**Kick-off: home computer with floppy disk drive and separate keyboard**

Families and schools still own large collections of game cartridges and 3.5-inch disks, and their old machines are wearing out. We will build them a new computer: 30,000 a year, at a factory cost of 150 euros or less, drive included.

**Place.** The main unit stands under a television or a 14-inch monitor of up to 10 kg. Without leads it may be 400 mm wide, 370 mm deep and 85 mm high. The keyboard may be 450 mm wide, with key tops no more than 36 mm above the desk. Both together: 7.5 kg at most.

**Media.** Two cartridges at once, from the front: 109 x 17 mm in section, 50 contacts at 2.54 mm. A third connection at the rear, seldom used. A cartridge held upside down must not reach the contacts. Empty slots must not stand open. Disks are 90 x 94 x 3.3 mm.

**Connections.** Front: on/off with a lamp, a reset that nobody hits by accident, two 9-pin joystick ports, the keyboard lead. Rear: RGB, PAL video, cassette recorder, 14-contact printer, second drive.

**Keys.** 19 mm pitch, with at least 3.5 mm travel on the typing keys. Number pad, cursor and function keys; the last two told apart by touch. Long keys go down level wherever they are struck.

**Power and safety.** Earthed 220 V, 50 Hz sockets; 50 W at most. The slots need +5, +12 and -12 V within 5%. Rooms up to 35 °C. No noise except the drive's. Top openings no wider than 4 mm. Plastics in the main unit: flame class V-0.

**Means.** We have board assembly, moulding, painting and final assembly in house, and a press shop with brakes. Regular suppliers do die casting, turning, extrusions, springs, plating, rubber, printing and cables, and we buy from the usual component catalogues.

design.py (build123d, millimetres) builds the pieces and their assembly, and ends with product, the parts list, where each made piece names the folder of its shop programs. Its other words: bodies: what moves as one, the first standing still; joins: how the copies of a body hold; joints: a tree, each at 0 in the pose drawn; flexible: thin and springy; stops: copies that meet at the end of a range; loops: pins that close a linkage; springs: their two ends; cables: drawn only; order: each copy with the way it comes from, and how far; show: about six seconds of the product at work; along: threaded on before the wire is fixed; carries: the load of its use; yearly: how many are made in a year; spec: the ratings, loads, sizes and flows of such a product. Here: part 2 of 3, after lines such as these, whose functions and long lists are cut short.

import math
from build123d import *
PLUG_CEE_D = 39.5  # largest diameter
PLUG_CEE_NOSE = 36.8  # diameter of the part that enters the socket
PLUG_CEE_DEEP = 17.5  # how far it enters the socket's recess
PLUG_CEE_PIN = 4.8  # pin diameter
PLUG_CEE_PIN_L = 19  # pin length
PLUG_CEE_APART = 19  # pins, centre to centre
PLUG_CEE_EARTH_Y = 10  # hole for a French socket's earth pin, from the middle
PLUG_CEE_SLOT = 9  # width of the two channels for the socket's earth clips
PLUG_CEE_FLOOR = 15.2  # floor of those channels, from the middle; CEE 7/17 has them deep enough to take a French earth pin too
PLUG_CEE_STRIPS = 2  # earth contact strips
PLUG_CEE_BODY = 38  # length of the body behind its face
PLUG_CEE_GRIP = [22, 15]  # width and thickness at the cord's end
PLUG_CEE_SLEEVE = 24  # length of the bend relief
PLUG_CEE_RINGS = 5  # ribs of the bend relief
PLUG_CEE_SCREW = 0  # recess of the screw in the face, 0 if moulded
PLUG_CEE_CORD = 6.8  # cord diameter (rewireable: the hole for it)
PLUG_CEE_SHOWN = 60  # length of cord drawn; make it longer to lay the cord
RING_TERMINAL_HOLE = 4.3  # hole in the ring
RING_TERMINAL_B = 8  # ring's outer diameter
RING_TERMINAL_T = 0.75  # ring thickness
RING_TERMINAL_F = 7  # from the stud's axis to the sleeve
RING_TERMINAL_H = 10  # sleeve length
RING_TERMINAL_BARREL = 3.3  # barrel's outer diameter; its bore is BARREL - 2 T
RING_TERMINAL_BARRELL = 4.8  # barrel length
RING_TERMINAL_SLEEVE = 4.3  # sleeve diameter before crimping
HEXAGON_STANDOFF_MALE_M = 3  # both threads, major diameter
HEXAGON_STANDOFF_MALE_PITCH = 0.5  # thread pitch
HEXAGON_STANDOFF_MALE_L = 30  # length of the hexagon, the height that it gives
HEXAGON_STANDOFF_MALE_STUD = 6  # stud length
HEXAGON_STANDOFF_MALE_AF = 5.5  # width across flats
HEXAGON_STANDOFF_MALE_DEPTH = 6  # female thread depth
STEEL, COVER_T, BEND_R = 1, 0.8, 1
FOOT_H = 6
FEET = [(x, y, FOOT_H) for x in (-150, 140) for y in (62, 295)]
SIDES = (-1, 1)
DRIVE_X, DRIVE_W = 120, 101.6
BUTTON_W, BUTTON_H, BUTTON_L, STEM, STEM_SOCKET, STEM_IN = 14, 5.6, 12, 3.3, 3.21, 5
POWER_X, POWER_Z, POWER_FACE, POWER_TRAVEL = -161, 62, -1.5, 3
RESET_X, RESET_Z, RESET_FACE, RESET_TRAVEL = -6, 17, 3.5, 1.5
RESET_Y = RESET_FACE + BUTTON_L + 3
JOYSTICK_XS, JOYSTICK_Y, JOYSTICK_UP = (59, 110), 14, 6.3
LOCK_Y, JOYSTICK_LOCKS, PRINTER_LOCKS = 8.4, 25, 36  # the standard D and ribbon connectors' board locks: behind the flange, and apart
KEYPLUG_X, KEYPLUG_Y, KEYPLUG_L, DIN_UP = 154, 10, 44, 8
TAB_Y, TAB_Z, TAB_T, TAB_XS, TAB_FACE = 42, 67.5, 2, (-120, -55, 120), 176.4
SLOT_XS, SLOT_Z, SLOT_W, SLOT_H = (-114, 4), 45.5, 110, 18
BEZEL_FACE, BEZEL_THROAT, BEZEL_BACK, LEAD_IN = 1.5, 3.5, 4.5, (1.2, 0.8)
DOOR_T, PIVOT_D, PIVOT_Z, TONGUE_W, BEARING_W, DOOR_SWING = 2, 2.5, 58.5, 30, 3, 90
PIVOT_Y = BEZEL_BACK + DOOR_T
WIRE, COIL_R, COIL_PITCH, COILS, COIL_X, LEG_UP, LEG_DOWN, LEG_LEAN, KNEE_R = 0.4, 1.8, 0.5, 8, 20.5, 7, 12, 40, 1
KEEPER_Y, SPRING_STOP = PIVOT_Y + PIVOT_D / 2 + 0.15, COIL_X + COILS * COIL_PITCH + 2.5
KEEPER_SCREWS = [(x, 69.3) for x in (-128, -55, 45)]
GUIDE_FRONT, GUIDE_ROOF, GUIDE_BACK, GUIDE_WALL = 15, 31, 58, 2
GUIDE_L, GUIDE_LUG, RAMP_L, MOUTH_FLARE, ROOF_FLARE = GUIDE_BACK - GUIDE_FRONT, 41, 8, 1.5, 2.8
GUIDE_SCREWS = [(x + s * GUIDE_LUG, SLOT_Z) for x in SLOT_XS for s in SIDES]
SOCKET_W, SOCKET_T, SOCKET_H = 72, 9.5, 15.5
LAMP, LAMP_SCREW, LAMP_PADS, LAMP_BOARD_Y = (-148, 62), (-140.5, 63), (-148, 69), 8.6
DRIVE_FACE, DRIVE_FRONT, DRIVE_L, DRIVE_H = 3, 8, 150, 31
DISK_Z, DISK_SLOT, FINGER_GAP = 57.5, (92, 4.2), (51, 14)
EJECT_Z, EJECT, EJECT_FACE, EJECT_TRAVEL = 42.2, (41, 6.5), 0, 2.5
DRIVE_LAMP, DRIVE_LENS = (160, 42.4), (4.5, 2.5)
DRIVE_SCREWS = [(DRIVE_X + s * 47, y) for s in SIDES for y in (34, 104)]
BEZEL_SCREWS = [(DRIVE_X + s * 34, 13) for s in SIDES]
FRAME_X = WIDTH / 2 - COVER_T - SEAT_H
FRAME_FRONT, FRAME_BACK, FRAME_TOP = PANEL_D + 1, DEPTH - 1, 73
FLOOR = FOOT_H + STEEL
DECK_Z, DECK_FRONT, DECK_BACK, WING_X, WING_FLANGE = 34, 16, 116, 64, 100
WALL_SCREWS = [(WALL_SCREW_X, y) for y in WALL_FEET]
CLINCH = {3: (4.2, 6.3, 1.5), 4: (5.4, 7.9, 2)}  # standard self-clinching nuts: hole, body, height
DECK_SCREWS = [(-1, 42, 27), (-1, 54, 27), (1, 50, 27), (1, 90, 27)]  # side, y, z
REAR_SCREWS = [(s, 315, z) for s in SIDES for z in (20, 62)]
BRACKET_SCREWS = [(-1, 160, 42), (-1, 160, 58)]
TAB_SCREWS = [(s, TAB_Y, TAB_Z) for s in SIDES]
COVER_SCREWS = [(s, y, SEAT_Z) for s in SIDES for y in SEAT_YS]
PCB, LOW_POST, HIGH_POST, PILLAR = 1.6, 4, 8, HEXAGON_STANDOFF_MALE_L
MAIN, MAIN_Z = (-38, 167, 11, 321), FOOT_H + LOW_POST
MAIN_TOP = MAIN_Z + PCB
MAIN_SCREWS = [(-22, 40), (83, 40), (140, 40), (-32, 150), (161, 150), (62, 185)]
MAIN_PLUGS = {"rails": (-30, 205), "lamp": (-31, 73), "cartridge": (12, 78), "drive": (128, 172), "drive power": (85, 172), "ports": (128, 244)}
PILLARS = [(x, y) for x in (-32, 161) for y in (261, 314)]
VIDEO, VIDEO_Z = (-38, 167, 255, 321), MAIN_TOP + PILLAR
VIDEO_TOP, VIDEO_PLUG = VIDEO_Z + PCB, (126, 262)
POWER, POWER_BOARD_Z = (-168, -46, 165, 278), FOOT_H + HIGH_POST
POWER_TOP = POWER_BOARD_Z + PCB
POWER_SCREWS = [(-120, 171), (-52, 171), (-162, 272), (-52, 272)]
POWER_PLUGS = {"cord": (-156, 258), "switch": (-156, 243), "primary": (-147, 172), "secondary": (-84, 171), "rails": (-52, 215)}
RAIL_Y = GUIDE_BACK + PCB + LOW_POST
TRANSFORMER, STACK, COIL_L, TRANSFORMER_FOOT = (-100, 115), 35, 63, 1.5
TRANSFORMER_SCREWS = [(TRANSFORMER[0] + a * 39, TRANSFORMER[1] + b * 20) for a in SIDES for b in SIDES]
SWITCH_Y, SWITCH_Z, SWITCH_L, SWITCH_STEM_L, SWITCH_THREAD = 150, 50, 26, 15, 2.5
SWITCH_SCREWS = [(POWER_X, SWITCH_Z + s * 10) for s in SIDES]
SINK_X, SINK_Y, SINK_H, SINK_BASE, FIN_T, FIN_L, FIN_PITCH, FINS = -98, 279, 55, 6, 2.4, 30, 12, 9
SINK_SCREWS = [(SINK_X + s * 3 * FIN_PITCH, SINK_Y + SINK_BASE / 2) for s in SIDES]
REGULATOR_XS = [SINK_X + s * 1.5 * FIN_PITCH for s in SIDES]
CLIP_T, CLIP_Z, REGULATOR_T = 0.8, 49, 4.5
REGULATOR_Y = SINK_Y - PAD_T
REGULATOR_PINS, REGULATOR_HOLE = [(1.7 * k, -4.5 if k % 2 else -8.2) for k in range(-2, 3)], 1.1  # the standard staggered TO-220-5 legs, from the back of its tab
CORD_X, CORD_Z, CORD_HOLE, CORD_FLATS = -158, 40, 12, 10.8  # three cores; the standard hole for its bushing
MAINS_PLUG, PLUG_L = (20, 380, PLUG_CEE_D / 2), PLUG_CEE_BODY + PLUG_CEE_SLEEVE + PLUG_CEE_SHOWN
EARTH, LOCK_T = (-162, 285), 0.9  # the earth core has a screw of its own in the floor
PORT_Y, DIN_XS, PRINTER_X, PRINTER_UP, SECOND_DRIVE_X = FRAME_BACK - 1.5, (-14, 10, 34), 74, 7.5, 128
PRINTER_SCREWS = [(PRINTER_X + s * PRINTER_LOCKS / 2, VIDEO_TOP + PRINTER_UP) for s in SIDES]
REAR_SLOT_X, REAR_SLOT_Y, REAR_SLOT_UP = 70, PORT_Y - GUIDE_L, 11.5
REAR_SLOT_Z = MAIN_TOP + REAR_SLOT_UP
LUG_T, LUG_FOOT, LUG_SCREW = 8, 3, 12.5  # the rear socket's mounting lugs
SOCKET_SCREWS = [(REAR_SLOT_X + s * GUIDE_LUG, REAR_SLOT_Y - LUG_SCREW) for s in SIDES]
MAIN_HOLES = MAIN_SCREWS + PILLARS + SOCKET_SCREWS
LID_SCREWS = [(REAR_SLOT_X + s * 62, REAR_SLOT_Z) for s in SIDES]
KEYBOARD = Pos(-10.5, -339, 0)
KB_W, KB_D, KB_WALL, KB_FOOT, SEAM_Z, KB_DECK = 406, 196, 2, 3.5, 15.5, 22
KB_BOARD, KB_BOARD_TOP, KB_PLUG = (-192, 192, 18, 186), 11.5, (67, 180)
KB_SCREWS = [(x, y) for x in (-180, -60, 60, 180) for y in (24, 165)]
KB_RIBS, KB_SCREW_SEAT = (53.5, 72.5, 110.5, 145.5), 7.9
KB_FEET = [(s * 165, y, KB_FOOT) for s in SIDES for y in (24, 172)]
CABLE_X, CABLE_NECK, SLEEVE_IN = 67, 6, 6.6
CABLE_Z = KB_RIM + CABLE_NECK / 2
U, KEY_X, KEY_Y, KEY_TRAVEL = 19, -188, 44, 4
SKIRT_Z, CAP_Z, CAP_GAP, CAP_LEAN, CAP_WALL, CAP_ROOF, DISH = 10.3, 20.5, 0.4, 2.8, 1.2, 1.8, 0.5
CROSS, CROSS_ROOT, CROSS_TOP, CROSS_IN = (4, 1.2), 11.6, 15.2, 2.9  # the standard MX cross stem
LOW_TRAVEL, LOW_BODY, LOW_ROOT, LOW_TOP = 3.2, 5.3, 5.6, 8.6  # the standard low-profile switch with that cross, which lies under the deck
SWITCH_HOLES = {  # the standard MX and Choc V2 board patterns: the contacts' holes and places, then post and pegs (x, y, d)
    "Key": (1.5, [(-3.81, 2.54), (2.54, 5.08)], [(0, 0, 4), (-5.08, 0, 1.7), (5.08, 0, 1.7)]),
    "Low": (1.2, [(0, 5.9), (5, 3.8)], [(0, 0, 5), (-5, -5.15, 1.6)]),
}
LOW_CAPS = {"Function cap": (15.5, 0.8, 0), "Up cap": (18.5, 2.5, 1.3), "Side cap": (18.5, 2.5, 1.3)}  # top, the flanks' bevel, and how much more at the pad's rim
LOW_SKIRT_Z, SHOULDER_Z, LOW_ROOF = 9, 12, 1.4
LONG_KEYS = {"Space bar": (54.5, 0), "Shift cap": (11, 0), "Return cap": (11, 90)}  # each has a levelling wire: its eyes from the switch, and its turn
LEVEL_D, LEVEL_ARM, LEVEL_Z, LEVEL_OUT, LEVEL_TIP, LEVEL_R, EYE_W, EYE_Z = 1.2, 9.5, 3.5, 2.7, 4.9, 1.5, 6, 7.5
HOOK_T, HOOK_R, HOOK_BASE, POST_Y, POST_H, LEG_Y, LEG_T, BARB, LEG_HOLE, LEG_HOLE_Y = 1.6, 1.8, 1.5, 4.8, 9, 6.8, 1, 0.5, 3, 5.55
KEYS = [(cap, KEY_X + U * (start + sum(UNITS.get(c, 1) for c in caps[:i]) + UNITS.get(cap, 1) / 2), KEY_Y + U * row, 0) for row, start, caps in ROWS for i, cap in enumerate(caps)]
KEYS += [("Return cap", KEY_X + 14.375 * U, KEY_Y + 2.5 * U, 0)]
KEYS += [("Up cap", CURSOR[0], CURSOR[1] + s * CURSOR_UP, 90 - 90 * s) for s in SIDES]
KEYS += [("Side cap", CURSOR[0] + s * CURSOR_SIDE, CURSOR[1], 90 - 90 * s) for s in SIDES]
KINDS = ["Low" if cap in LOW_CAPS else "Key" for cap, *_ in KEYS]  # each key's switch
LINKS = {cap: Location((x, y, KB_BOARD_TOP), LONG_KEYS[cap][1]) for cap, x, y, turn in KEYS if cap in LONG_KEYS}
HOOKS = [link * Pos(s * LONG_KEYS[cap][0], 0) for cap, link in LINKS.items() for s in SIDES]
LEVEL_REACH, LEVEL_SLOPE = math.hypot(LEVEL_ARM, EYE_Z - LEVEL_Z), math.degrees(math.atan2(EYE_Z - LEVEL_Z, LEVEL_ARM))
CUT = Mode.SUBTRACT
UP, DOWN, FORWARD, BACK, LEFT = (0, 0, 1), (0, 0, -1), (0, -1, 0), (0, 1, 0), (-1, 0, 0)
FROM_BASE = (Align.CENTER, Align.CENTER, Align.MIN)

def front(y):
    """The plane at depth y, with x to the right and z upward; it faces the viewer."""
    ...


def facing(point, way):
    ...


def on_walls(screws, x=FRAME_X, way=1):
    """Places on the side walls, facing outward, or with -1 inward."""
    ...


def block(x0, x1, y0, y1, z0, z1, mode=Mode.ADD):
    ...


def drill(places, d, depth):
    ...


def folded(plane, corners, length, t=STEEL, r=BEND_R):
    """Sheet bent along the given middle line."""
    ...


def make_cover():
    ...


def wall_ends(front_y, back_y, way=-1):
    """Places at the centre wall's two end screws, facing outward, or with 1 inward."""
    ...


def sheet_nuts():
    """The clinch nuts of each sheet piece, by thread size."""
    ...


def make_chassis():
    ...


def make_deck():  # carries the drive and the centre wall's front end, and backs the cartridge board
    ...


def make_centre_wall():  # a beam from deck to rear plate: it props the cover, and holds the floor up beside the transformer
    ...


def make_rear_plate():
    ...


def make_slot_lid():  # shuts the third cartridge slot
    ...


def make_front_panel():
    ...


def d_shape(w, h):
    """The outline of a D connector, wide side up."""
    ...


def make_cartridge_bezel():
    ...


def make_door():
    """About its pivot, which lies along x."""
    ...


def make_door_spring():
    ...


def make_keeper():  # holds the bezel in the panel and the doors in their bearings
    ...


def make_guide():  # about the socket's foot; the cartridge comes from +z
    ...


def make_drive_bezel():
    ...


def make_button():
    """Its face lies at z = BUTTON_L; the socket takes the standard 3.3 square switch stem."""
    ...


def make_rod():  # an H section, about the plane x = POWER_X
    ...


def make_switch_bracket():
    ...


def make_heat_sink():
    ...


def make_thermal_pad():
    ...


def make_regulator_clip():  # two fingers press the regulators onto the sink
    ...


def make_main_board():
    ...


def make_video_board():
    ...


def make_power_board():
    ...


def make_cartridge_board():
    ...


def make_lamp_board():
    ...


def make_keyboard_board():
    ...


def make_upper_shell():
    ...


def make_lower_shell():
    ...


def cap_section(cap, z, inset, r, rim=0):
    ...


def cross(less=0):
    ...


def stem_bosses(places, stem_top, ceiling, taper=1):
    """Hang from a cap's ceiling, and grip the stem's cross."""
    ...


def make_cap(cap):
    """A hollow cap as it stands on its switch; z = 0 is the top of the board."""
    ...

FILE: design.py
def make_low_cap(cap):
    """A function or cursor cap: its skirt stands in the deck, and above the shoulder its flanks are bevelled."""
    top, bevel, rim = LOW_CAPS[cap]
    ceiling, shoulder = top - LOW_ROOF, CAP_GAP + 0.1
    share = (ceiling - SHOULDER_Z) / (top - SHOULDER_Z)
    with BuildPart() as key:
        loft([cap_section(cap, LOW_SKIRT_Z, CAP_GAP, 0.8), cap_section(cap, SHOULDER_Z, shoulder, 0.8), cap_section(cap, top, shoulder + bevel, 1, rim)], ruled=True)
        loft([cap_section(cap, LOW_SKIRT_Z, CAP_GAP + CAP_WALL, 0.4), cap_section(cap, SHOULDER_Z, shoulder + CAP_WALL, 0.4), cap_section(cap, ceiling, shoulder + CAP_WALL + share * bevel, 0.4, share * rim)], ruled=True, mode=CUT)
        add(stem_bosses([(0, 0)], LOW_TOP, ceiling, 0.6))
    return key.part


def make_wire_eye():  # presses into a long cap; the wire's tip runs in its slot
    with BuildPart() as eye:
        with BuildSketch(Plane.YZ):
            with Locations((0, CROSS_TOP)):
                Rectangle(CROSS[0], CROSS_TOP - EYE_Z, align=(Align.CENTER, Align.MAX))
            with Locations((0, EYE_Z)):
                RectangleRounded(EYE_W, 3.8, 1)
                SlotCenterToCenter(2, LEVEL_D + 0.2, mode=CUT)
        extrude(amount=(CROSS[1] + 0.05) / 2, both=True)
    return eye.part


def make_wire_hook():  # snaps into the board; the wire turns in its clip, and the eye slides between its posts
    top, up = LEVEL_Z + HOOK_R, (Align.CENTER, Align.MIN)
    with BuildPart() as hook:
        with BuildSketch(Plane.YZ) as side:
            Rectangle(POST_Y, POST_H, align=Align.MIN)
            Polygon((0, top), (0, top - 1.4), (LEG_Y - LEG_T, top - 1.4), (LEG_Y - LEG_T, -PCB - 1.6), (LEG_Y - 0.3, -PCB - 1.6), (LEG_Y + BARB, -PCB - 0.2), (LEG_Y + BARB, -PCB), (LEG_Y, -PCB), (LEG_Y, top), align=None)
            mirror(side.sketch_local, about=Plane.YZ)
            with Locations((0, HOOK_BASE)):
                Rectangle(EYE_W + 0.3, POST_H, align=up, mode=CUT)
            with Locations((-LEVEL_ARM, 0)):
                Rectangle(2 * HOOK_R - 0.2, LEVEL_Z, align=up)
            with Locations((-LEVEL_ARM, top)):
                Rectangle(LEVEL_ARM - POST_Y, 1.4, align=(Align.MIN, Align.MAX))
            with Locations((-LEVEL_ARM, LEVEL_Z)):
                Circle(HOOK_R)
                Circle(LEVEL_D / 2 + 0.1, mode=CUT)
                Rectangle(2 * HOOK_R, LEVEL_D - 0.08, align=(Align.MAX, Align.CENTER), mode=CUT)
        extrude(amount=HOOK_T / 2, both=True)
    return hook.part


def make_levelling_wire(cap="Space bar"):  # about its pivot, which lies along x
    x = LONG_KEYS[cap][0] + LEVEL_OUT
    with BuildPart() as wire:
        with BuildLine() as path:
            FilletPolyline((LEVEL_TIP - x, LEVEL_REACH), (-x, LEVEL_REACH), (-x, 0), (x, 0), (x, LEVEL_REACH), (x - LEVEL_TIP, LEVEL_REACH), radius=LEVEL_R)
        with BuildSketch(Plane.YZ.offset(LEVEL_TIP - x)), Locations((LEVEL_REACH, 0)):
            Circle(LEVEL_D / 2)
        sweep(path=path.line)
    return wire.part


# ---- Bought parts


def make_screw(d, length, head, high):
    with BuildPart() as screw:
        Cylinder(head / 2, high, align=FROM_BASE)
        fillet(screw.edges().sort_by(Axis.Z)[-1], high / 2)
        Cylinder(d / 2, length, align=(Align.CENTER, Align.CENTER, Align.MAX))
        with Locations((0, 0, high)):
            Box(d, d / 4, high, mode=CUT)
            Box(d / 4, d, high, mode=CUT)
    return screw.part


def make_sunk_screw():
    with BuildPart() as screw:
        Cone(3.36, 1.5, 1.86, rotation=(180, 0, 0), align=FROM_BASE)
        Cylinder(1.5, 6, align=(Align.CENTER, Align.CENTER, Align.MAX))
    return screw.part


def make_post(length):
    with BuildPart() as post:
        Cylinder(2.1, length, align=FROM_BASE)
        Hole(1.5)
    return post.part


def make_clinch_nut(d):
    hole, body, high = CLINCH[d]
    with BuildPart() as nut:
        Cylinder(body / 2, high, align=FROM_BASE)
        Cylinder(hole / 2, 0.9, align=(Align.CENTER, Align.CENTER, Align.MAX))
        Hole(d / 2)
    return nut.part


def make_lock_washer():  # pressed flat
    with BuildPart() as washer:
        Cylinder(3.8, LOCK_T, align=FROM_BASE)
        Hole(2.05)
    return washer.part


def make_ring_terminal_terminal():
    with BuildPart() as terminal:
        with BuildSketch():
            Circle(RING_TERMINAL_B / 2)
            with Locations((RING_TERMINAL_F / 2 - 0.1, 0)):
                Rectangle(RING_TERMINAL_F - 0.2, 0.85 * RING_TERMINAL_BARREL)  # the neck, which runs into the barrel
            Circle(RING_TERMINAL_HOLE / 2, mode=Mode.SUBTRACT)
        extrude(amount=RING_TERMINAL_T)
        with BuildSketch(Plane.YZ.offset(RING_TERMINAL_F - 0.8)):
            with Locations((0, RING_TERMINAL_BARREL / 2)):
                Circle(RING_TERMINAL_BARREL / 2)
                Circle(RING_TERMINAL_BARREL / 2 - RING_TERMINAL_T, mode=Mode.SUBTRACT)
        extrude(amount=RING_TERMINAL_BARRELL)
    return terminal.part


def make_ring_terminal_sleeve():
    with BuildPart() as sleeve:
        with BuildSketch(Plane.YZ.offset(RING_TERMINAL_F)):
            with Locations((0, RING_TERMINAL_BARREL / 2)):
                Circle(RING_TERMINAL_SLEEVE / 2)
                Circle(RING_TERMINAL_BARREL / 2 + 0.03, mode=Mode.SUBTRACT)
        extrude(amount=RING_TERMINAL_H)
        fillet(sleeve.edges().filter_by(GeomType.CIRCLE).group_by(Axis.X)[-1].sort_by(SortBy.RADIUS)[-1], 0.2)
    return sleeve.part


def make_hexagon_standoff_male_standoff():
    up, down = (Align.CENTER, Align.CENTER, Align.MIN), (Align.CENTER, Align.CENTER, Align.MAX)
    with BuildPart() as standoff:
        Cylinder(0.59 * HEXAGON_STANDOFF_MALE_AF, HEXAGON_STANDOFF_MALE_L, align=up)
        chamfer(standoff.edges().filter_by(GeomType.CIRCLE), 0.08 * HEXAGON_STANDOFF_MALE_AF)  # turned ends, which cut the hexagon's corners
        with BuildSketch():
            RegularPolygon(HEXAGON_STANDOFF_MALE_AF / 2, 6, major_radius=False, rotation=30)
        extrude(amount=HEXAGON_STANDOFF_MALE_L, mode=Mode.INTERSECT)
        with Locations((0, 0, HEXAGON_STANDOFF_MALE_L)):
            Cylinder(HEXAGON_STANDOFF_MALE_M / 2, HEXAGON_STANDOFF_MALE_DEPTH, align=down, mode=Mode.SUBTRACT)  # female thread, at its major diameter
        Cylinder(HEXAGON_STANDOFF_MALE_M / 2 - 0.65 * HEXAGON_STANDOFF_MALE_PITCH, 1.5 * HEXAGON_STANDOFF_MALE_PITCH, align=down)  # undercut
        with Locations((0, 0, -1.5 * HEXAGON_STANDOFF_MALE_PITCH)):
            Cylinder(HEXAGON_STANDOFF_MALE_M / 2, HEXAGON_STANDOFF_MALE_STUD - 1.5 * HEXAGON_STANDOFF_MALE_PITCH, align=down)  # stud
        chamfer(standoff.edges().group_by(Axis.Z)[0], 0.6 * HEXAGON_STANDOFF_MALE_PITCH)
    return standoff.part


def make_foot(d, high):
    with BuildPart() as foot:
        Cone(0.42 * d, d / 2, high, align=(Align.CENTER, Align.CENTER, Align.MAX))
    return foot.part


def switch_legs(kind):
    """A key switch's contacts, post and pegs, which go through the board."""
    size, pins, pegs = SWITCH_HOLES[kind]
    with Locations(*[(x, y, -3) for x, y in pins]):
        Box(size - 0.5, 0.5, 3, align=FROM_BASE)
    for x, y, d in pegs:
        with Locations((x, y, -3)):
            Cylinder(d / 2 - 0.02, 3, align=FROM_BASE)

def make_key_switch():
    with BuildPart() as body:
        Box(14, 14, 5, align=FROM_BASE)
        block(-7.8, 7.8, -7.8, 7.8, 5, 6)
        with BuildSketch(Plane.XY.offset(6)) as top:
            Rectangle(14, 14)
            chamfer(top.vertices(), 1)
        extrude(amount=CROSS_ROOT - 6, taper=15)
        block(-4, 4, -3.7, 3.7, 1, 2 + KEY_TRAVEL, CUT)
        block(-3.6, 3.6, -3.3, 3.3, 1, CROSS_ROOT, CUT)
        switch_legs("Key")
    return body.part


def make_low_switch():
    with BuildPart() as body:
        Box(13.8, 13.8, LOW_BODY, align=FROM_BASE)
        block(-7.5, 7.5, -7.5, 7.5, 2.2, 3)
        block(-4, 4, -3.7, 3.7, 0.5, 1.5 + LOW_TRAVEL, CUT)
        block(-3.6, 3.6, -3.3, 3.3, 0.5, LOW_BODY, CUT)
        switch_legs("Low")
    return body.part


def make_key_stem(foot=1 + KEY_TRAVEL, root=CROSS_ROOT, top=CROSS_TOP):  # the low stem's collar round its cross is left out
    with BuildPart() as stem:
        block(-3.9, 3.9, -3.6, 3.6, foot, foot + 1)
        block(-3.5, 3.5, -3.2, 3.2, foot + 1, root)
        with BuildSketch(Plane.XY.offset(root)):
            add(cross())
        extrude(amount=top - root)
    return stem.part


def make_push_stem(length):
    """The square stem of a push switch, whose face lies at z = 0."""
    with BuildPart() as stem:
        block(-STEM / 2, STEM / 2, -STEM / 2, STEM / 2, -2, length)
        block(-2.5, 2.5, -2.5, 2.5, -3, -2)
    return stem.part


def make_push_switch(w, h, length, travel, plate=0):
    with BuildPart() as body:
        block(-w / 2, w / 2, -h / 2, h / 2, -length, -plate)
        block(-1.75, 1.75, -1.75, 1.75, -2, 0, CUT)
        block(-2.6, 2.6, -2.6, 2.6, -3 - travel, -2, CUT)
    return body.part


def make_switch_plate():  # the mains switch's own steel frame, with two tapped collars
    ears = [(0, z - SWITCH_Z, 0) for x, z in SWITCH_SCREWS]
    with BuildPart() as plate:
        block(-6, 6, -14, 14, -STEEL, 0)
        with Locations(*ears):
            Cylinder(2.3, SWITCH_THREAD, align=(Align.CENTER, Align.CENTER, Align.MAX))
        drill(ears, 3, SWITCH_THREAD)
        block(-1.75, 1.75, -1.75, 1.75, -STEEL, 0, CUT)
    return plate.part


def make_drive():
    x, top, back = DRIVE_W / 2, DECK_Z + DRIVE_H, DRIVE_FRONT + DRIVE_L
    with BuildPart() as drive:
        block(DRIVE_X - x, DRIVE_X + x, DRIVE_FRONT, back, DECK_Z, top)
        with BuildSketch(front(DRIVE_FRONT)), Locations((DRIVE_X, DISK_Z)):
            Rectangle(*DISK_SLOT)
        extrude(amount=-96, mode=CUT)
        block(DRIVE_X - FINGER_GAP[0] / 2, DRIVE_X + FINGER_GAP[0] / 2, DRIVE_FRONT, DRIVE_FRONT + 4, DISK_Z - FINGER_GAP[1] / 2, top, CUT)  # its frame is open where the finger follows the disk
        with BuildSketch(front(DRIVE_FRONT)), Locations(DRIVE_LAMP):
            Rectangle(DRIVE_LENS[0] - 0.5, DRIVE_LENS[1] - 0.5)
        extrude(amount=DRIVE_FRONT - DRIVE_FACE)
        block(DRIVE_X - 10.2, DRIVE_X + 10.2, DRIVE_FRONT, 20, EJECT_Z - 1.2, EJECT_Z + 1.2, CUT)
        block(DRIVE_X - 12.2, DRIVE_X + 12.2, 20, 22 + EJECT_TRAVEL, EJECT_Z - 1.2, EJECT_Z + 1.2, CUT)
        drill([facing((x, y, DECK_Z), DOWN) for x, y in DRIVE_SCREWS], 3, 7)
        drill([(x, y, top) for x, y in BEZEL_SCREWS], 2, 5)
    return drive.part


def make_eject_button():
    with BuildPart() as button:
        with BuildSketch(front(EJECT_FACE)), Locations((DRIVE_X, EJECT_Z)):
            RectangleRounded(*EJECT, 0.6)
        extrude(amount=-5)
        block(DRIVE_X - 10, DRIVE_X + 10, 5, 20, EJECT_Z - 1, EJECT_Z + 1)
        block(DRIVE_X - 12, DRIVE_X + 12, 20, 22, EJECT_Z - 1, EJECT_Z + 1)
    return button.part


def make_transformer():
    with BuildPart() as transformer:
        block(-44, 44, -25, 25, 0, TRANSFORMER_FOOT)
        block(-33, 33, -STACK / 2, STACK / 2, TRANSFORMER_FOOT, 57)
        with BuildSketch(front(COIL_L / 2)), Locations((0, 29)):
            RectangleRounded(44, 42, 8)
        extrude(amount=COIL_L)
        drill([(x - TRANSFORMER[0], y - TRANSFORMER[1], TRANSFORMER_FOOT) for x, y in TRANSFORMER_SCREWS], 4.5, TRANSFORMER_FOOT)
    return transformer.part


def make_regulator():  # TO-220-5, about the back of its tab
    with BuildPart() as regulator:
        block(-5, 5, -REGULATOR_T, 0, 4, 13.2)
        block(-5, 5, -1.3, 0, 13.2, 19.6)
        for x, y in REGULATOR_PINS:
            add(folded(Plane.YZ.offset(x - 0.4), [(-2.7, 4.5), (-2.7, 2.5), (y, 1), (y, -3)], 0.8, 0.4, 0.4))
    return regulator.part


def make_edge_socket():  # 2 x 25 contacts at 2.54 for the standard 1.6 card
    with BuildPart() as socket:
        Box(SOCKET_W, SOCKET_T, SOCKET_H, align=FROM_BASE)
        block(-33, 33, -0.9, 0.9, SOCKET_H - 8.5, SOCKET_H, CUT)
    return socket.part


def make_rear_socket():  # the same, right-angled; its lugs take the guide, and are screwed down through the board
    x, top = GUIDE_LUG + 4.5, REAR_SLOT_UP + SOCKET_T / 2
    with BuildPart() as socket:
        add(Location((0, 0, REAR_SLOT_UP), (-90, 0, 0)) * make_edge_socket())
        block(-x, x, -LUG_T, 0, 0, top)
        for s in SIDES:
            block(s * SOCKET_W / 2, s * x, -LUG_SCREW - 4.5, -LUG_T, 0, LUG_FOOT)
        drill([(s * GUIDE_LUG, -LUG_SCREW, LUG_FOOT) for s in SIDES], 3.2, LUG_FOOT)
        drill(standing([(s * GUIDE_LUG, REAR_SLOT_UP) for s in SIDES], 0, BACK), 3, LUG_T)
    return socket.part


def d_port(w, h, up, flange, locks):
    """A right-angled D connector whose flange lies at y = 0 and whose mouth faces -y."""
    with BuildPart() as port:
        block(-flange / 2, flange / 2, 0, 12, 0, 2 * up)
        with BuildSketch(front(0)), Locations((0, up)):
            add(d_shape(w, h))
            add(d_shape(w - 1, h - 1), mode=CUT)
        extrude(amount=6)
        with Locations(*[(s * locks / 2, LOCK_Y, -3) for s in SIDES]):
            Cylinder(1.55, 3, align=FROM_BASE)
    return port.part


def make_joystick_port():
    with BuildPart() as port:
        add(d_port(18.6, 9.2, JOYSTICK_UP, 31, JOYSTICK_LOCKS))
        with BuildSketch(front(0)):
            with Locations(*[(k * 1.385, JOYSTICK_UP + (1.42 if k % 2 == 0 else -1.42)) for k in range(-4, 5)]):
                Circle(0.5)
        extrude(amount=5)
    return port.part


def make_printer_port():  # its bail latches are left out
    with BuildPart() as port:
        add(d_port(26, 11, PRINTER_UP, 44, PRINTER_LOCKS))
        with BuildSketch(front(0)), Locations((0, PRINTER_UP)):
            Rectangle(20, 7)
            Rectangle(17, 3.5, mode=CUT)
        extrude(amount=5)
        drill(standing([(s * PRINTER_LOCKS / 2, PRINTER_UP) for s in SIDES], 0), 3, 6.5)
    return port.part


def make_drive_port():  # the standard right-angled box header, 2 x 17 pins at 2.54; its mouth faces -y
    with BuildPart() as port:
        block(-25.4, 25.4, 0, 9.2, 0, 9)
        block(-24.2, 24.2, 0, 6.7, 1.2, 7.8, CUT)
        block(-2.25, 2.25, 0, 6.7, 7, 9, CUT)  # takes the plug's key
        with BuildSketch(front(8)), Locations((0, 4.5)), GridLocations(2.54, 2.54, 17, 2):
            Rectangle(0.64, 0.64)
        extrude(amount=7)
    return port.part


def make_din_socket():
    with BuildPart() as socket:
        block(-9.5, 9.5, 0, 18, 0, 2 * DIN_UP + 0.5)
        with BuildSketch(front(0)), Locations((0, DIN_UP)):
            Circle(6.6)
            Circle(5.9, mode=CUT)
            with PolarLocations(3.5, 7, -45, 315):
                Circle(0.75)
        extrude(amount=-9, mode=CUT)
    return socket.part


def make_keyboard_plug():
    """Its shoulder lies at z = 0, and the cable leaves along +z."""
    with BuildPart() as plug:
        with BuildSketch(Plane.XZ):
            Polygon((0, 0), (6.6, 0), (6.6, 1), (8, 1), (8, 24), (5.5, 29), (4.2, 30), (3, KEYPLUG_L), (0, KEYPLUG_L), align=None)
            Polygon((6.1, -8.5), (6.6, -8.5), (6.6, 0), (6.1, 0), align=None)
        revolve(axis=Axis.Z)
    return plug.part


def make_cable_sleeve():  # moulded on the keyboard cable; its neck lies in the shells' notch
    neck = CABLE_NECK / 2
    with BuildPart() as sleeve:
        with BuildSketch(Plane.XZ):
            Polygon((0, -SLEEVE_IN), (4.5, -SLEEVE_IN), (4.5, -4.6), (neck, -4.6), (neck, 0.1), (4.5, 0.1), (4.5, 2), (3, 14), (0, 14), align=None)
        revolve(axis=Axis.Z)
    return sleeve.part


def make_led():
    with BuildPart() as led:
        Cylinder(1.5, 5.16, align=FROM_BASE)
        fillet(led.edges().sort_by(Axis.Z)[-1], 1.4)
        Cylinder(1.9, 1, align=FROM_BASE)
        with Locations((-1.27, 0, -2), (1.27, 0, -2)):
            Box(0.5, 0.5, 4)
    return led.part


def make_cord_bushing():  # its neck is as long as the sheet is thick; the ridges that grip the cord are left out
    r = CORD_HOLE / 2
    with BuildPart() as bushing:
        with BuildSketch(Plane.XZ):
            Polygon((0, -9.6), (r - 0.9, -9.6), (r + 0.5, -STEEL), (r - 0.1, -STEEL), (r - 0.1, 0), (7.5, 0), (7.5, 6.4), (0, 6.4), align=None)
        revolve(axis=Axis.Z)
        for s in SIDES:
            block(-8, 8, s * (CORD_FLATS / 2 - 0.1), s * 8, -10, 0, CUT)
            block(-8, 8, s * 6.6, s * 8, 0, 7, CUT)
        Hole(PLUG_CEE_CORD / 2)
    return bushing.part


def make_plug_cee_plug():
    top = PLUG_CEE_BODY + PLUG_CEE_SLEEVE
    with BuildPart() as plug:
        with BuildSketch():
            Circle(PLUG_CEE_NOSE / 2)
            with Locations((-PLUG_CEE_NOSE / 2, 0), (PLUG_CEE_NOSE / 2, 0)):
                Rectangle(5, 5.4, mode=Mode.SUBTRACT)  # grooves for the socket's guide ribs
            with Locations((0, PLUG_CEE_FLOOR + 10), (0, -PLUG_CEE_FLOOR - 10)):
                Rectangle(PLUG_CEE_SLOT, 20, mode=Mode.SUBTRACT)  # channels for its earth clips
        extrude(amount=PLUG_CEE_DEEP)
        with Locations((0, PLUG_CEE_EARTH_Y, 8)):
            Cylinder(2.6, 16, mode=Mode.SUBTRACT)  # takes a French socket's earth pin
        with Locations((0, 0, PLUG_CEE_DEEP + 2)):
            Cylinder(PLUG_CEE_D / 2, 4)
        with BuildSketch(Plane.XY.offset(PLUG_CEE_DEEP + 4)):
            Circle(PLUG_CEE_D / 2)
        with BuildSketch(Plane.XY.offset(PLUG_CEE_BODY)):
            RectangleRounded(*PLUG_CEE_GRIP, 6)
        loft()
        with Locations((0, 0, PLUG_CEE_BODY + PLUG_CEE_SLEEVE / 2)):
            Cylinder(PLUG_CEE_CORD / 2 + 1, PLUG_CEE_SLEEVE)
        for k in range(PLUG_CEE_RINGS):
            with Locations((0, 0, PLUG_CEE_BODY + (k + 0.5) * PLUG_CEE_SLEEVE / PLUG_CEE_RINGS)):
                Cylinder(PLUG_CEE_CORD / 2 + 3 - 0.3 * k, 0.6 * PLUG_CEE_SLEEVE / PLUG_CEE_RINGS)
        with Locations((0, 0, top - 6)):
            Cylinder(PLUG_CEE_CORD / 2, 12, mode=Mode.SUBTRACT)
        if PLUG_CEE_SHOWN:
            with Locations((0, 0, top - 12)):
                Cylinder(PLUG_CEE_CORD / 2, PLUG_CEE_SHOWN + 12, align=(Align.CENTER, Align.CENTER, Align.MIN))
        if PLUG_CEE_SCREW:
            with Locations((0, 0, 1.5)):
                Cylinder(PLUG_CEE_SCREW / 2, 3, mode=Mode.SUBTRACT)
            with Locations((0, 0, 2.2)):
                Cylinder(PLUG_CEE_SCREW / 2 - 0.5, 2)
            with Locations((0, 0, 1.5)):
                Box(PLUG_CEE_SCREW - 1, 1, 0.8, mode=Mode.SUBTRACT)
    return plug.part


def make_plug_cee_contacts():
    with BuildPart() as contacts:
        with Locations((-PLUG_CEE_APART / 2, 0, -PLUG_CEE_PIN_L / 2), (PLUG_CEE_APART / 2, 0, -PLUG_CEE_PIN_L / 2)):
            Cylinder(PLUG_CEE_PIN / 2, PLUG_CEE_PIN_L)
        fillet(contacts.edges().group_by(Axis.Z)[0], PLUG_CEE_PIN * 0.35)
        for side in (-1, 1)[:PLUG_CEE_STRIPS]:  # earth strips, in the channels
            with Locations((0, side * (PLUG_CEE_FLOOR + 0.4), PLUG_CEE_DEEP / 2 + 0.5)):
                Box(5, 0.8, PLUG_CEE_DEEP - 1)
    return contacts.part


def seats(name):
    """Where the caps of that name stand, or the switches of that kind."""
    return [KEYBOARD * Location((x, y, KB_BOARD_TOP), turn if name == cap else 0) for (cap, x, y, turn), kind in zip(KEYS, KINDS) if name in (cap, kind)]


def upright(x, y, z):
    """A place whose z points to the viewer and whose y points up."""
    return Location((x, y, z), (90, 0, 0))


def copies(places, piece):
    return [place * piece for place in places]


def flat(points, z, way=UP):
    return [facing((x, y, z), way) for x, y in points]


def standing(points, y, way=FORWARD):
    return [facing((x, y, z), way) for x, z in points]


if __name__ == "__main__":
    m3x5, m3x6, m3x8, m4x6 = make_screw(3, 5, 5.6, 2.4), make_screw(3, 6, 5.6, 2.4), make_screw(3, 8, 5.6, 2.4), make_screw(4, 6, 8, 3.1)
    tapping = make_screw(2.2, 6.5, 4.2, 1.8)
    pivots = [Pos(x, PIVOT_Y, PIVOT_Z) for x in SLOT_XS]
    rearward = Rot(0, 0, 180)
    guides = [upright(x, GUIDE_BACK, SLOT_Z) for x in SLOT_XS] + [Pos(REAR_SLOT_X, REAR_SLOT_Y, REAR_SLOT_Z) * rearward * upright(0, 0, 0)]
    wires = {cap: KEYBOARD * link * Location((0, -LEVEL_ARM, LEVEL_Z), (LEVEL_SLOPE, 0, 0)) for cap, link in LINKS.items()}
    assembly = Compound(children=[
        Location() * make_chassis(),  # Chassis-1
        Location() * make_cover(),  # Cover-1
        Location() * make_rear_plate(),  # Rear plate-1
        Location() * make_deck(),  # Deck-1
        Location() * make_centre_wall(),  # Centre wall-1
        Location() * make_front_panel(),  # Front panel-1
        Location() * make_cartridge_bezel(),  # Cartridge bezel-1
        Location() * make_keeper(),  # Keeper-1
        *copies(pivots, make_door()),  # Door
        *copies([p * Pos(COIL_X, 0, 0) for p in pivots], make_door_spring()),  # Door spring
        *copies(guides, make_guide()),  # Cartridge guide
        upright(0, GUIDE_BACK + PCB, 0) * make_cartridge_board(),  # Cartridge board-1
        *copies(guides[:2], make_edge_socket()),  # Cartridge socket
        upright(0, LAMP_BOARD_Y + PCB, 0) * make_lamp_board(),  # Lamp board-1
        upright(LAMP[0], BEZEL_BACK + 1.8, LAMP[1]) * make_led(),  # Power lamp-1
        Location() * make_drive(),  # Floppy drive-1
        Location() * make_eject_button(),  # Eject button-1
        Location() * make_drive_bezel(),  # Drive bezel-1
        upright(POWER_X, POWER_FACE + BUTTON_L, POWER_Z) * make_button(),  # Power button-1
        Pos(POWER_X, 0, 0) * make_rod(),  # Power rod-1
        upright(POWER_X, SWITCH_Y, SWITCH_Z) * make_push_switch(12, 14, SWITCH_L, POWER_TRAVEL, STEEL),  # Mains switch-1
        upright(POWER_X, SWITCH_Y, SWITCH_Z) * make_switch_plate(),  # Mains switch plate-1
        upright(POWER_X, SWITCH_Y, SWITCH_Z) * make_push_stem(SWITCH_STEM_L),  # Mains switch stem-1
        Location() * make_switch_bracket(),  # Switch bracket-1
        Pos(*TRANSFORMER, FLOOR) * make_transformer(),  # Transformer-1
        Pos(0, 0, POWER_BOARD_Z) * make_power_board(),  # Power board-1
        Pos(REGULATOR_XS[0], REGULATOR_Y, POWER_TOP) * make_regulator(),  # Logic regulator-1
        Pos(REGULATOR_XS[1], REGULATOR_Y, POWER_TOP) * make_regulator(),  # Motor regulator-1
        Pos(SINK_X, SINK_Y, FLOOR) * make_heat_sink(),  # Heat sink-1
        upright(SINK_X, SINK_Y, POWER_TOP + 12) * make_thermal_pad(),  # Thermal pad-1
        Location() * make_regulator_clip(),  # Regulator clip-1
        Pos(0, 0, MAIN_Z) * make_main_board(),  # Main board-1
        upright(RESET_X, RESET_Y, RESET_Z) * make_push_switch(9, 2 * (RESET_Z - MAIN_TOP), 12, RESET_TRAVEL),  # Reset switch-1
        upright(RESET_X, RESET_Y, RESET_Z) * make_push_stem(STEM_IN + 3),  # Reset switch stem-1
        upright(RESET_X, RESET_FACE + BUTTON_L, RESET_Z) * make_button(),  # Reset button-1
        *copies([Pos(x, JOYSTICK_Y, MAIN_TOP) for x in JOYSTICK_XS], make_joystick_port()),  # Joystick port
        Pos(KEYPLUG_X, KEYPLUG_Y, MAIN_TOP) * make_din_socket(),  # Keyboard socket-1
        Pos(REAR_SLOT_X, REAR_SLOT_Y, MAIN_TOP) * make_rear_socket(),  # Rear socket-1
        Pos(0, 0, VIDEO_Z) * make_video_board(),  # Video board-1
        *copies([Pos(x, PORT_Y, VIDEO_TOP) * rearward for x in DIN_XS], make_din_socket()),  # DIN socket

        Pos(PRINTER_X, FRAME_BACK - STEEL, VIDEO_TOP) * rearward * make_printer_port(),  # Printer port-1
        Pos(SECOND_DRIVE_X, PORT_Y, VIDEO_TOP) * rearward * make_drive_port(),  # Drive port-1
        Location((REAR_SLOT_X, FRAME_BACK, REAR_SLOT_Z), (-90, 0, 0)) * make_slot_lid(),  # Slot lid-1

        Location((CORD_X, FRAME_BACK, CORD_Z), (-90, 0, 0)) * make_cord_bushing(),  # Cord bushing-1
        facing(MAINS_PLUG, LEFT) * make_plug_cee_plug(),  # Mains plug-1
        facing(MAINS_PLUG, LEFT) * make_plug_cee_contacts(),  # Mains plug contacts-1
        *copies(map(Pos, FEET), make_foot(18, FOOT_H)),  # Foot
        *copies(flat(MAIN_HOLES, FOOT_H), make_post(LOW_POST)),  # Main post
        *copies(flat(POWER_SCREWS, FOOT_H), make_post(HIGH_POST)),  # Power post
        *copies(standing(GUIDE_SCREWS, RAIL_Y), make_post(LOW_POST)),  # Rail post
        *copies(flat(PILLARS, MAIN_TOP), make_hexagon_standoff_male_standoff()),  # Pillar
        *copies(flat(MAIN_SCREWS, MAIN_TOP), m3x5),  # Main board screw
        *copies(flat(SOCKET_SCREWS, MAIN_TOP + LUG_FOOT), m3x8),  # Socket screw
        *copies(flat(PILLARS, VIDEO_TOP), m3x6),  # Video board screw
        *copies(standing(PRINTER_SCREWS, FRAME_BACK, BACK), m3x6),  # Printer screw
        *copies(flat(WALL_SCREWS, FOOT_H, DOWN) + wall_ends(DECK_FRONT, FRAME_BACK), m3x5),  # Wall screw
        *copies(flat(POWER_SCREWS, POWER_TOP), m3x6),  # Power board screw
        *copies(flat(SINK_SCREWS, FOOT_H, DOWN), m3x6),  # Sink screw
        *copies(standing([(x, CLIP_Z) for x in REGULATOR_XS], SINK_Y - CLIP_T), m3x6),  # Clip screw
        *copies([p for nuts in sheet_nuts().values() for p in nuts[3]], make_clinch_nut(3)),  # Small nut
        *copies(sheet_nuts()["Chassis"][4], make_clinch_nut(4)),  # Large nut
        *copies(flat(TRANSFORMER_SCREWS, FLOOR + TRANSFORMER_FOOT), make_lock_washer()),  # Transformer washer
        *copies(flat(TRANSFORMER_SCREWS, FLOOR + TRANSFORMER_FOOT + LOCK_T), m4x6),  # Transformer screw
        Location((*EARTH, FLOOR), 90) * make_ring_terminal_terminal(),  # Earth terminal-1
        Location((*EARTH, FLOOR), 90) * make_ring_terminal_sleeve(),  # Earth sleeve-1
        Pos(*EARTH, FLOOR + RING_TERMINAL_T) * make_lock_washer(),  # Earth washer-1
        Pos(*EARTH, FLOOR + RING_TERMINAL_T + LOCK_T) * m4x6,  # Earth screw-1
        *copies(standing(SWITCH_SCREWS, SWITCH_Y - STEEL), m3x5),  # Switch screw
        *copies(on_walls(BRACKET_SCREWS), m3x5),  # Bracket screw
        *copies(on_walls(DECK_SCREWS), m3x5),  # Deck screw
        *copies(on_walls(REAR_SCREWS), m3x5),  # Rear screw
        *copies(standing(LID_SCREWS, FRAME_BACK + 2, BACK), m3x6),  # Lid screw
        *copies([guide * Pos(s * GUIDE_LUG, 0, GUIDE_WALL) for guide in guides for s in SIDES], m3x8),  # Guide screw
        *copies(flat(DRIVE_SCREWS, DECK_Z - STEEL, DOWN), m3x6),  # Drive screw
        *copies(flat(BEZEL_SCREWS, DECK_Z + DRIVE_H + 2), make_screw(2, 6, 4, 1.6)),  # Bezel screw
        *copies(standing(KEEPER_SCREWS, KEEPER_Y + STEEL, BACK), tapping),  # Keeper screw
        *copies(standing([LAMP_SCREW], LAMP_BOARD_Y + PCB, BACK), tapping),  # Lamp screw
        *copies(flat([(x, TAB_Y) for x in TAB_XS], FOOT_H - TAB_T + 0.05, DOWN), m3x5),  # Panel screw
        *copies(on_walls(TAB_SCREWS, TAB_FACE), make_sunk_screw()),  # Tab screw
        *copies(on_walls(COVER_SCREWS, FRAME_X + COVER_T), m4x6),  # Cover screw
        upright(KEYPLUG_X, KEYPLUG_Y, MAIN_TOP + DIN_UP) * make_keyboard_plug(),  # Keyboard plug-1
        KEYBOARD * make_lower_shell(),  # Lower shell-1
        KEYBOARD * make_upper_shell(),  # Upper shell-1
        KEYBOARD * Pos(0, 0, KB_BOARD_TOP - PCB) * make_keyboard_board(),  # Keyboard board-1
        KEYBOARD * facing((CABLE_X, KB_D, CABLE_Z), BACK) * make_cable_sleeve(),  # Cable sleeve-1
        *copies(seats("Key"), make_key_switch()),  # Key switch
        *copies(seats("Key"), make_key_stem()),  # Key stem
        *copies(seats("Low"), make_low_switch()),  # Low switch
        *copies(seats("Low"), make_key_stem(0.5 + LOW_TRAVEL, LOW_ROOT, LOW_TOP)),  # Low stem
        *copies(seats("Light cap"), make_cap("Light cap")),  # Light cap
        *copies(seats("Dark cap"), make_cap("Dark cap")),  # Dark cap
        *copies(seats("Tab cap"), make_cap("Tab cap")),  # Tab cap
        *copies(seats("Lock cap"), make_cap("Lock cap")),  # Lock cap
        *copies(seats("Control cap"), make_cap("Control cap")),  # Control cap
        *copies(seats("Shift cap"), make_cap("Shift cap")),  # Shift cap
        *copies(seats("Return cap"), make_cap("Return cap")),  # Return cap
        *copies(seats("Function cap"), make_low_cap("Function cap")),  # Function cap
        *copies(seats("Up cap"), make_low_cap("Up cap")),  # Up cap
        *copies(seats("Side cap"), make_low_cap("Side cap")),  # Side cap
        *copies(seats("Space bar"), make_cap("Space bar")),  # Space bar
        *copies([KEYBOARD * hook for hook in HOOKS], make_wire_eye()),  # Wire eye
        *copies([KEYBOARD * hook for hook in HOOKS], make_wire_hook()),  # Wire hook
        wires["Space bar"] * make_levelling_wire(),  # Levelling wire-1
        *copies([wires["Shift cap"], wires["Return cap"]], make_levelling_wire("Shift cap")),  # Short wire
        *copies([KEYBOARD * p for p in flat(KB_SCREWS, KB_SCREW_SEAT, DOWN)], make_screw(2.9, 9.5, 5.5, 2.4)),  # Shell screw
        *copies([KEYBOARD * Pos(p) for p in KB_FEET], make_foot(12, KB_FOOT)),  # Keyboard foot
    ])


def named(piece, count):
    return [f"{piece}-{k + 1}" for k in range(count)]


def numbered(pieces):
    return [f"{piece}-{pieces[:k + 1].count(piece)}" for k, piece in enumerate(pieces)]


def put(names, way, travel=40):
    return {"put": names.split(", ") if isinstance(names, str) else names, "from": way, "travel": travel}


def each_side(piece, screws):
    """The screws in the side walls go in from their own side."""
    return [put([n for n, s in zip(named(piece, len(screws)), screws) if s[0] == side], (side, 0, 0), 10) for side in sorted({s[0] for s in screws})]


def press_nuts(piece):
    """Each nut is pressed in from the side that it sits on."""
    places = [p for d in CLINCH for nuts in sheet_nuts().values() for p in nuts.get(d, [])]
    return [put(nut, Plane(place).z_dir, 5) for (nut, host), place in zip(NUTS, places) if host == piece]


def made(folder, material, finish):
    return {"folder": folder, "material": material, "finish": finish}


def bought(name, material, finish, grams, **more):
    return {"bought": name, "material": material, "finish": finish, "grams": grams, **more}


def thread(d, pitch, start, way, length):
    return {"male": False, "d": d, "pitch": pitch, "from": start, "to": Vector(start) + Vector(way) * length}


def slide(name, at, axis, travel):
    return {"name": name, "type": "slide", "on": "frame", "moves": name, "at": at, "axis": axis, "range": [0, travel]}


def lead(d, finish, *points):
    return {"d": d, "finish": finish, "through": [["frame", at, way] for at, way in points]}


def power_plug(name, dx=0, dy=0):
    return Vector(*POWER_PLUGS[name], POWER_TOP) + (dx, dy, 0), DOWN


def main_plug(name, dy=0):
    return Vector(*MAIN_PLUGS[name], MAIN_TOP) + (0, dy, 0), DOWN


def on_keyboard(x, y, z):
    return (KEYBOARD * Pos(x, y, z)).position


def link(cap):
    """The plane of a long key's levelling wire: x along it, y toward the switch."""
    return Plane(KEYBOARD * LINKS[cap])


def link_steps(cap):
    """Hooks and eyes are put on the wire before it goes on the board."""
    wire, hooks, eyes = LINK_PARTS[cap]
    return {"group": LINK_JOINTS[cap] + " link", "steps": [{"put": [wire]}, {"put": hooks, "path": [link(cap).y_dir * 2.45, (0, 0, -POST_H)]}, *[put(eye, link(cap).x_dir * -s, 4) for eye, s in zip(eyes, SIDES)]]}


CASE, KEY_LIGHT, KEY_DARK, BLACK = "#d6d5d0", "#eeede8 plastic", "#6c6d71 plastic", "#1b1b1d plastic"
ZINC = "galvanised steel DX51D"
CAPS = numbered([cap for cap, *_ in KEYS])
SWITCHES, STEMS = (numbered([f"{kind} {part}" for kind in KINDS]) for part in ("switch", "stem"))
LINK_JOINTS = {cap: cap.split()[0].lower() for cap in LINKS}
KEY_JOINTS = [LINK_JOINTS.get(cap, f"key {k}") for k, (cap, *_) in enumerate(KEYS, 1)]
LINK_PARTS = {cap: (wire, *(named(piece, 6)[2 * k:2 * k + 2] for piece in ("Wire hook", "Wire eye"))) for k, (cap, wire) in enumerate(zip(LINKS, ("Levelling wire-1", *named("Short wire", 2))))}
KEY_SWITCH, MAINS_SWITCH, RESET_SWITCH, DRIVE = "key switch, MX pattern, board mount, spring return 0.6 N, 4 travel", "latching mains push switch 250 V 4 A, spring return, 3.3 stem, steel frame tapped M3", "momentary push switch, right-angled, spring return, 3.3 stem", "3.5 inch double-sided floppy drive, 5 V and 12 V, 3 W"
LOW_SWITCH = "low-profile key switch, Choc V2 pattern, board mount, spring return 0.5 N, 3.2 travel"
PLUG, TERMINAL = "European mains plug CEE 7/7, 10 A, 1.5 m cord 3 x 0.75 mm2", "crimp ring terminal M4, red, 0.5-1.5 mm2"
SCREWS = {"ISO7045 M3x5": "Main board, Switch, Panel, Bracket, Deck, Rear, Wall", "ISO7045 M3x6": "Video board, Power board, Sink, Clip, Lid, Drive, Printer", "ISO7045 M3x8": "Guide, Socket", "ISO7045 M4x6": "Transformer, Cover, Earth",
          "ISO7045 M2x6": "Bezel", "ISO10642 M3x6": "Tab", "TAPPING 2.2x6.5": "Keeper, Lamp", "TAPPING 2.9x9.5": "Shell"}
SHEATH_END = (CORD_X, FRAME_BACK - 16, CORD_Z), FORWARD
MAIN_POSTS, POWER_POSTS, RAIL_POSTS = named("Main post", len(MAIN_HOLES)), named("Power post", 4), named("Rail post", 4)
ON_MAIN = ["Joystick port-1", "Joystick port-2", "Keyboard socket-1", "Rear socket-1", "Reset switch-1"]
NUT_HOSTS = {size: [host for host, nuts in sheet_nuts().items() for place in nuts.get(d, [])] for size, d in (("Small", 3), ("Large", 4))}
NUTS = [(nut, host) for size, hosts in NUT_HOSTS.items() for nut, host in zip(named(f"{size} nut", len(hosts)), hosts)]
REGULATORS = ["Logic regulator-1", "Motor regulator-1"]
ON_VIDEO = [*named("DIN socket", 3), "Printer port-1", "Drive port-1"]

product = {
    "name": "Home computer with floppy drive and separate keyboard",
    "yearly": 30000,
    "pieces": {
        "Chassis": made("chassis", ZINC, "zinc steel"),
        "Cover": made("cover", "steel DC01", CASE + " paint"),
        "Rear plate": made("rear_plate", ZINC, "zinc steel"),
        "Deck": made("deck", ZINC, "zinc steel"),
        "Centre wall": made("centre_wall", ZINC, "zinc steel"),
        "Keeper": made("keeper", ZINC, "zinc steel"),
        "Switch bracket": made("switch_bracket", ZINC, "zinc steel"),
        "Regulator clip": made("regulator_clip", "stainless spring steel 301", "stainless steel") | {"flexible": True},
        "Front panel": made("front_panel", "ABS V0", CASE + " plastic"),
        "Drive bezel": made("drive_bezel", "ABS V0", CASE + " plastic"),
        "Cartridge bezel": made("cartridge_bezel", "ABS V0", BLACK),
        "Door": made("door", "ABS V0", BLACK),
        "Cartridge guide": made("cartridge_guide", "ABS V0", BLACK),
        "Slot lid": made("slot_lid", "ABS V0", BLACK),
        "Power button": made("button", "ABS V0", BLACK),
        "Reset button": made("button", "ABS V0", CASE + " plastic"),
        "Power rod": made("power_rod", "ABS V0", BLACK),
        "Door spring": made("door_spring", "stainless spring steel 301", "stainless steel") | {"flexible": True},
        "Heat sink": made("heat_sink", "aluminium 6063-T6", "aluminium"),
        "Thermal pad": made("thermal_pad", "silicone", "grey rubber"),  # ceramic-filled, 1.5 W/mK, with one adhesive face
        **{f"{name} board": made(f"{name.lower()}_board", "FR4", "green") for name in ("Main", "Video", "Power", "Cartridge", "Lamp", "Keyboard")},
        "Upper shell": made("upper_shell", "ABS", CASE + " plastic"),
        "Lower shell": made("lower_shell", "ABS", CASE + " plastic"),
        "Light cap": made("cap", "ABS", KEY_LIGHT),
        "Dark cap": made("cap", "ABS", KEY_DARK),
        "Space bar": made("space_bar", "ABS", KEY_LIGHT),
        **{f"{name} cap": made(f"{name.lower()}_cap", "ABS", KEY_DARK) for name in ("Tab", "Lock", "Control", "Shift", "Return", "Function", "Up", "Side")},
        "Wire eye": made("wire_eye", "acetal (POM)", "white plastic"),
        "Wire hook": made("wire_hook", "acetal (POM)", "white plastic"),
        "Levelling wire": made("levelling_wire", "stainless steel 304", "stainless steel"),
        "Short wire": made("short_wire", "stainless steel 304", "stainless steel"),
        "Key switch": bought(KEY_SWITCH, "pa66", "black plastic", 1.3),
        "Key stem": bought(KEY_SWITCH, "pom", "white plastic", 0.4),
        "Low switch": bought(LOW_SWITCH, "pa66", "black plastic", 0.9),
        "Low stem": bought(LOW_SWITCH, "pom", "white plastic", 0.2),
        "Mains switch": bought(MAINS_SWITCH, "pa66", "black plastic", 10),
        "Mains switch plate": bought(MAINS_SWITCH, "steel", "zinc steel", 3, threads=[thread(3, 0.5, (0, z - SWITCH_Z, 0), DOWN, SWITCH_THREAD) for x, z in SWITCH_SCREWS]),
        "Mains switch stem": bought(MAINS_SWITCH, "pom", "white plastic", 1),
        "Reset switch": bought(RESET_SWITCH, "pa66", "black plastic", 2),
        "Reset switch stem": bought(RESET_SWITCH, "pom", "white plastic", 0.3),
        "Floppy drive": bought(DRIVE, "steel", "#2c2c2e paint", 600, threads=[thread(3, 0.5, (x, y, DECK_Z), UP, 7) for x, y in DRIVE_SCREWS] + [thread(2, 0.4, (x, y, DECK_Z + DRIVE_H), DOWN, 5) for x, y in BEZEL_SCREWS]),
        "Eject button": bought(DRIVE, "abs", KEY_DARK, 3),
        "Transformer": bought("safety isolating transformer EI66, 220 V to 16 V, 50 VA, with thermal fuse", "steel", "blackened steel", 1050),
        "Logic regulator": bought("step-down voltage regulator LM2576T-5, TO-220-5, 5 V 3 A, loses 2.5 W", "epoxy", "black plastic", 2),
        "Motor regulator": bought("step-down voltage regulator LM2576T-12, TO-220-5, 12 V 3 A, loses 1 W", "epoxy", "black plastic", 2),
        "Cartridge socket": bought("card edge socket 2 x 25, pitch 2.54", "pbt", "black plastic", 12),
        "Rear socket": bought("card edge socket 2 x 25, pitch 2.54, right-angled, with M3 mounting lugs", "pbt", "black plastic", 20, threads=[thread(3, 0.5, (s * GUIDE_LUG, 0, REAR_SLOT_UP), FORWARD, LUG_T) for s in SIDES]),
        "Joystick port": bought("D-sub connector 9-pin male, right-angled, with board locks", "pbt", "black plastic", 8),
        "Printer port": bought("ribbon connector 14-contact, right-angled, with board locks and M3 flange", "pbt", "black plastic", 14, threads=[thread(3, 0.5, (s * PRINTER_LOCKS / 2, 0, PRINTER_UP), BACK, 6.5) for s in SIDES]),
        "Keyboard socket": bought("DIN socket 13-pin, board mount, with earth tags", "pbt", "black plastic", 7),
        "DIN socket": bought("DIN socket 8-pin, board mount, with earth tags", "pbt", "black plastic", 7),
        "Drive port": bought("box header 2 x 17 pins, pitch 2.54, right-angled, keyed", "pbt", "black plastic", 5),
        "Keyboard plug": bought("DIN plug 13-pin, moulded on its cable", "pvc", KEY_LIGHT, 40),
        "Cable sleeve": bought("moulded cable strain relief grommet, cable 5", "pvc", KEY_LIGHT, 2),
        "Mains plug": bought(PLUG, "pvc", "black plastic", 133),
        "Mains plug contacts": bought(PLUG, "brass, nickel plated", "nickel", 7),
        "Cord bushing": bought("thin-panel strain relief bushing, hole 12 x 10.8, round cord 6.8", "pa6", "black plastic", 1.4),
        "Pillar": bought("male-female hexagon standoff M3 x 30 + 6, 5.5 across flats, brass", "brass", "brass", 6.7, threads=[thread(3, 0.5, (0, 0, PILLAR), DOWN, 6), thread(3, 0.5, (0, 0, -0.75), DOWN, 5.25) | {"male": True}]),
        "Power lamp": {"bought": "LED 3", "finish": "green"},
        "Foot": {"bought": "FOOT 18x6"},
        "Keyboard foot": {"bought": "FOOT 12x3.5"},
        "Small nut": {"bought": "CLINCH M3"},
        "Large nut": {"bought": "CLINCH M4"},
        **{f"{use} washer": bought("spring lock washer M4, DIN 127 B, 4.1 x 7.6 x 0.9", "zinc steel", "zinc steel", 0.2) for use in ("Transformer", "Earth")},
        "Earth terminal": bought(TERMINAL, "copper", "tin", 0.5),
        "Earth sleeve": bought(TERMINAL, "pvc", "red plastic", 0.1),
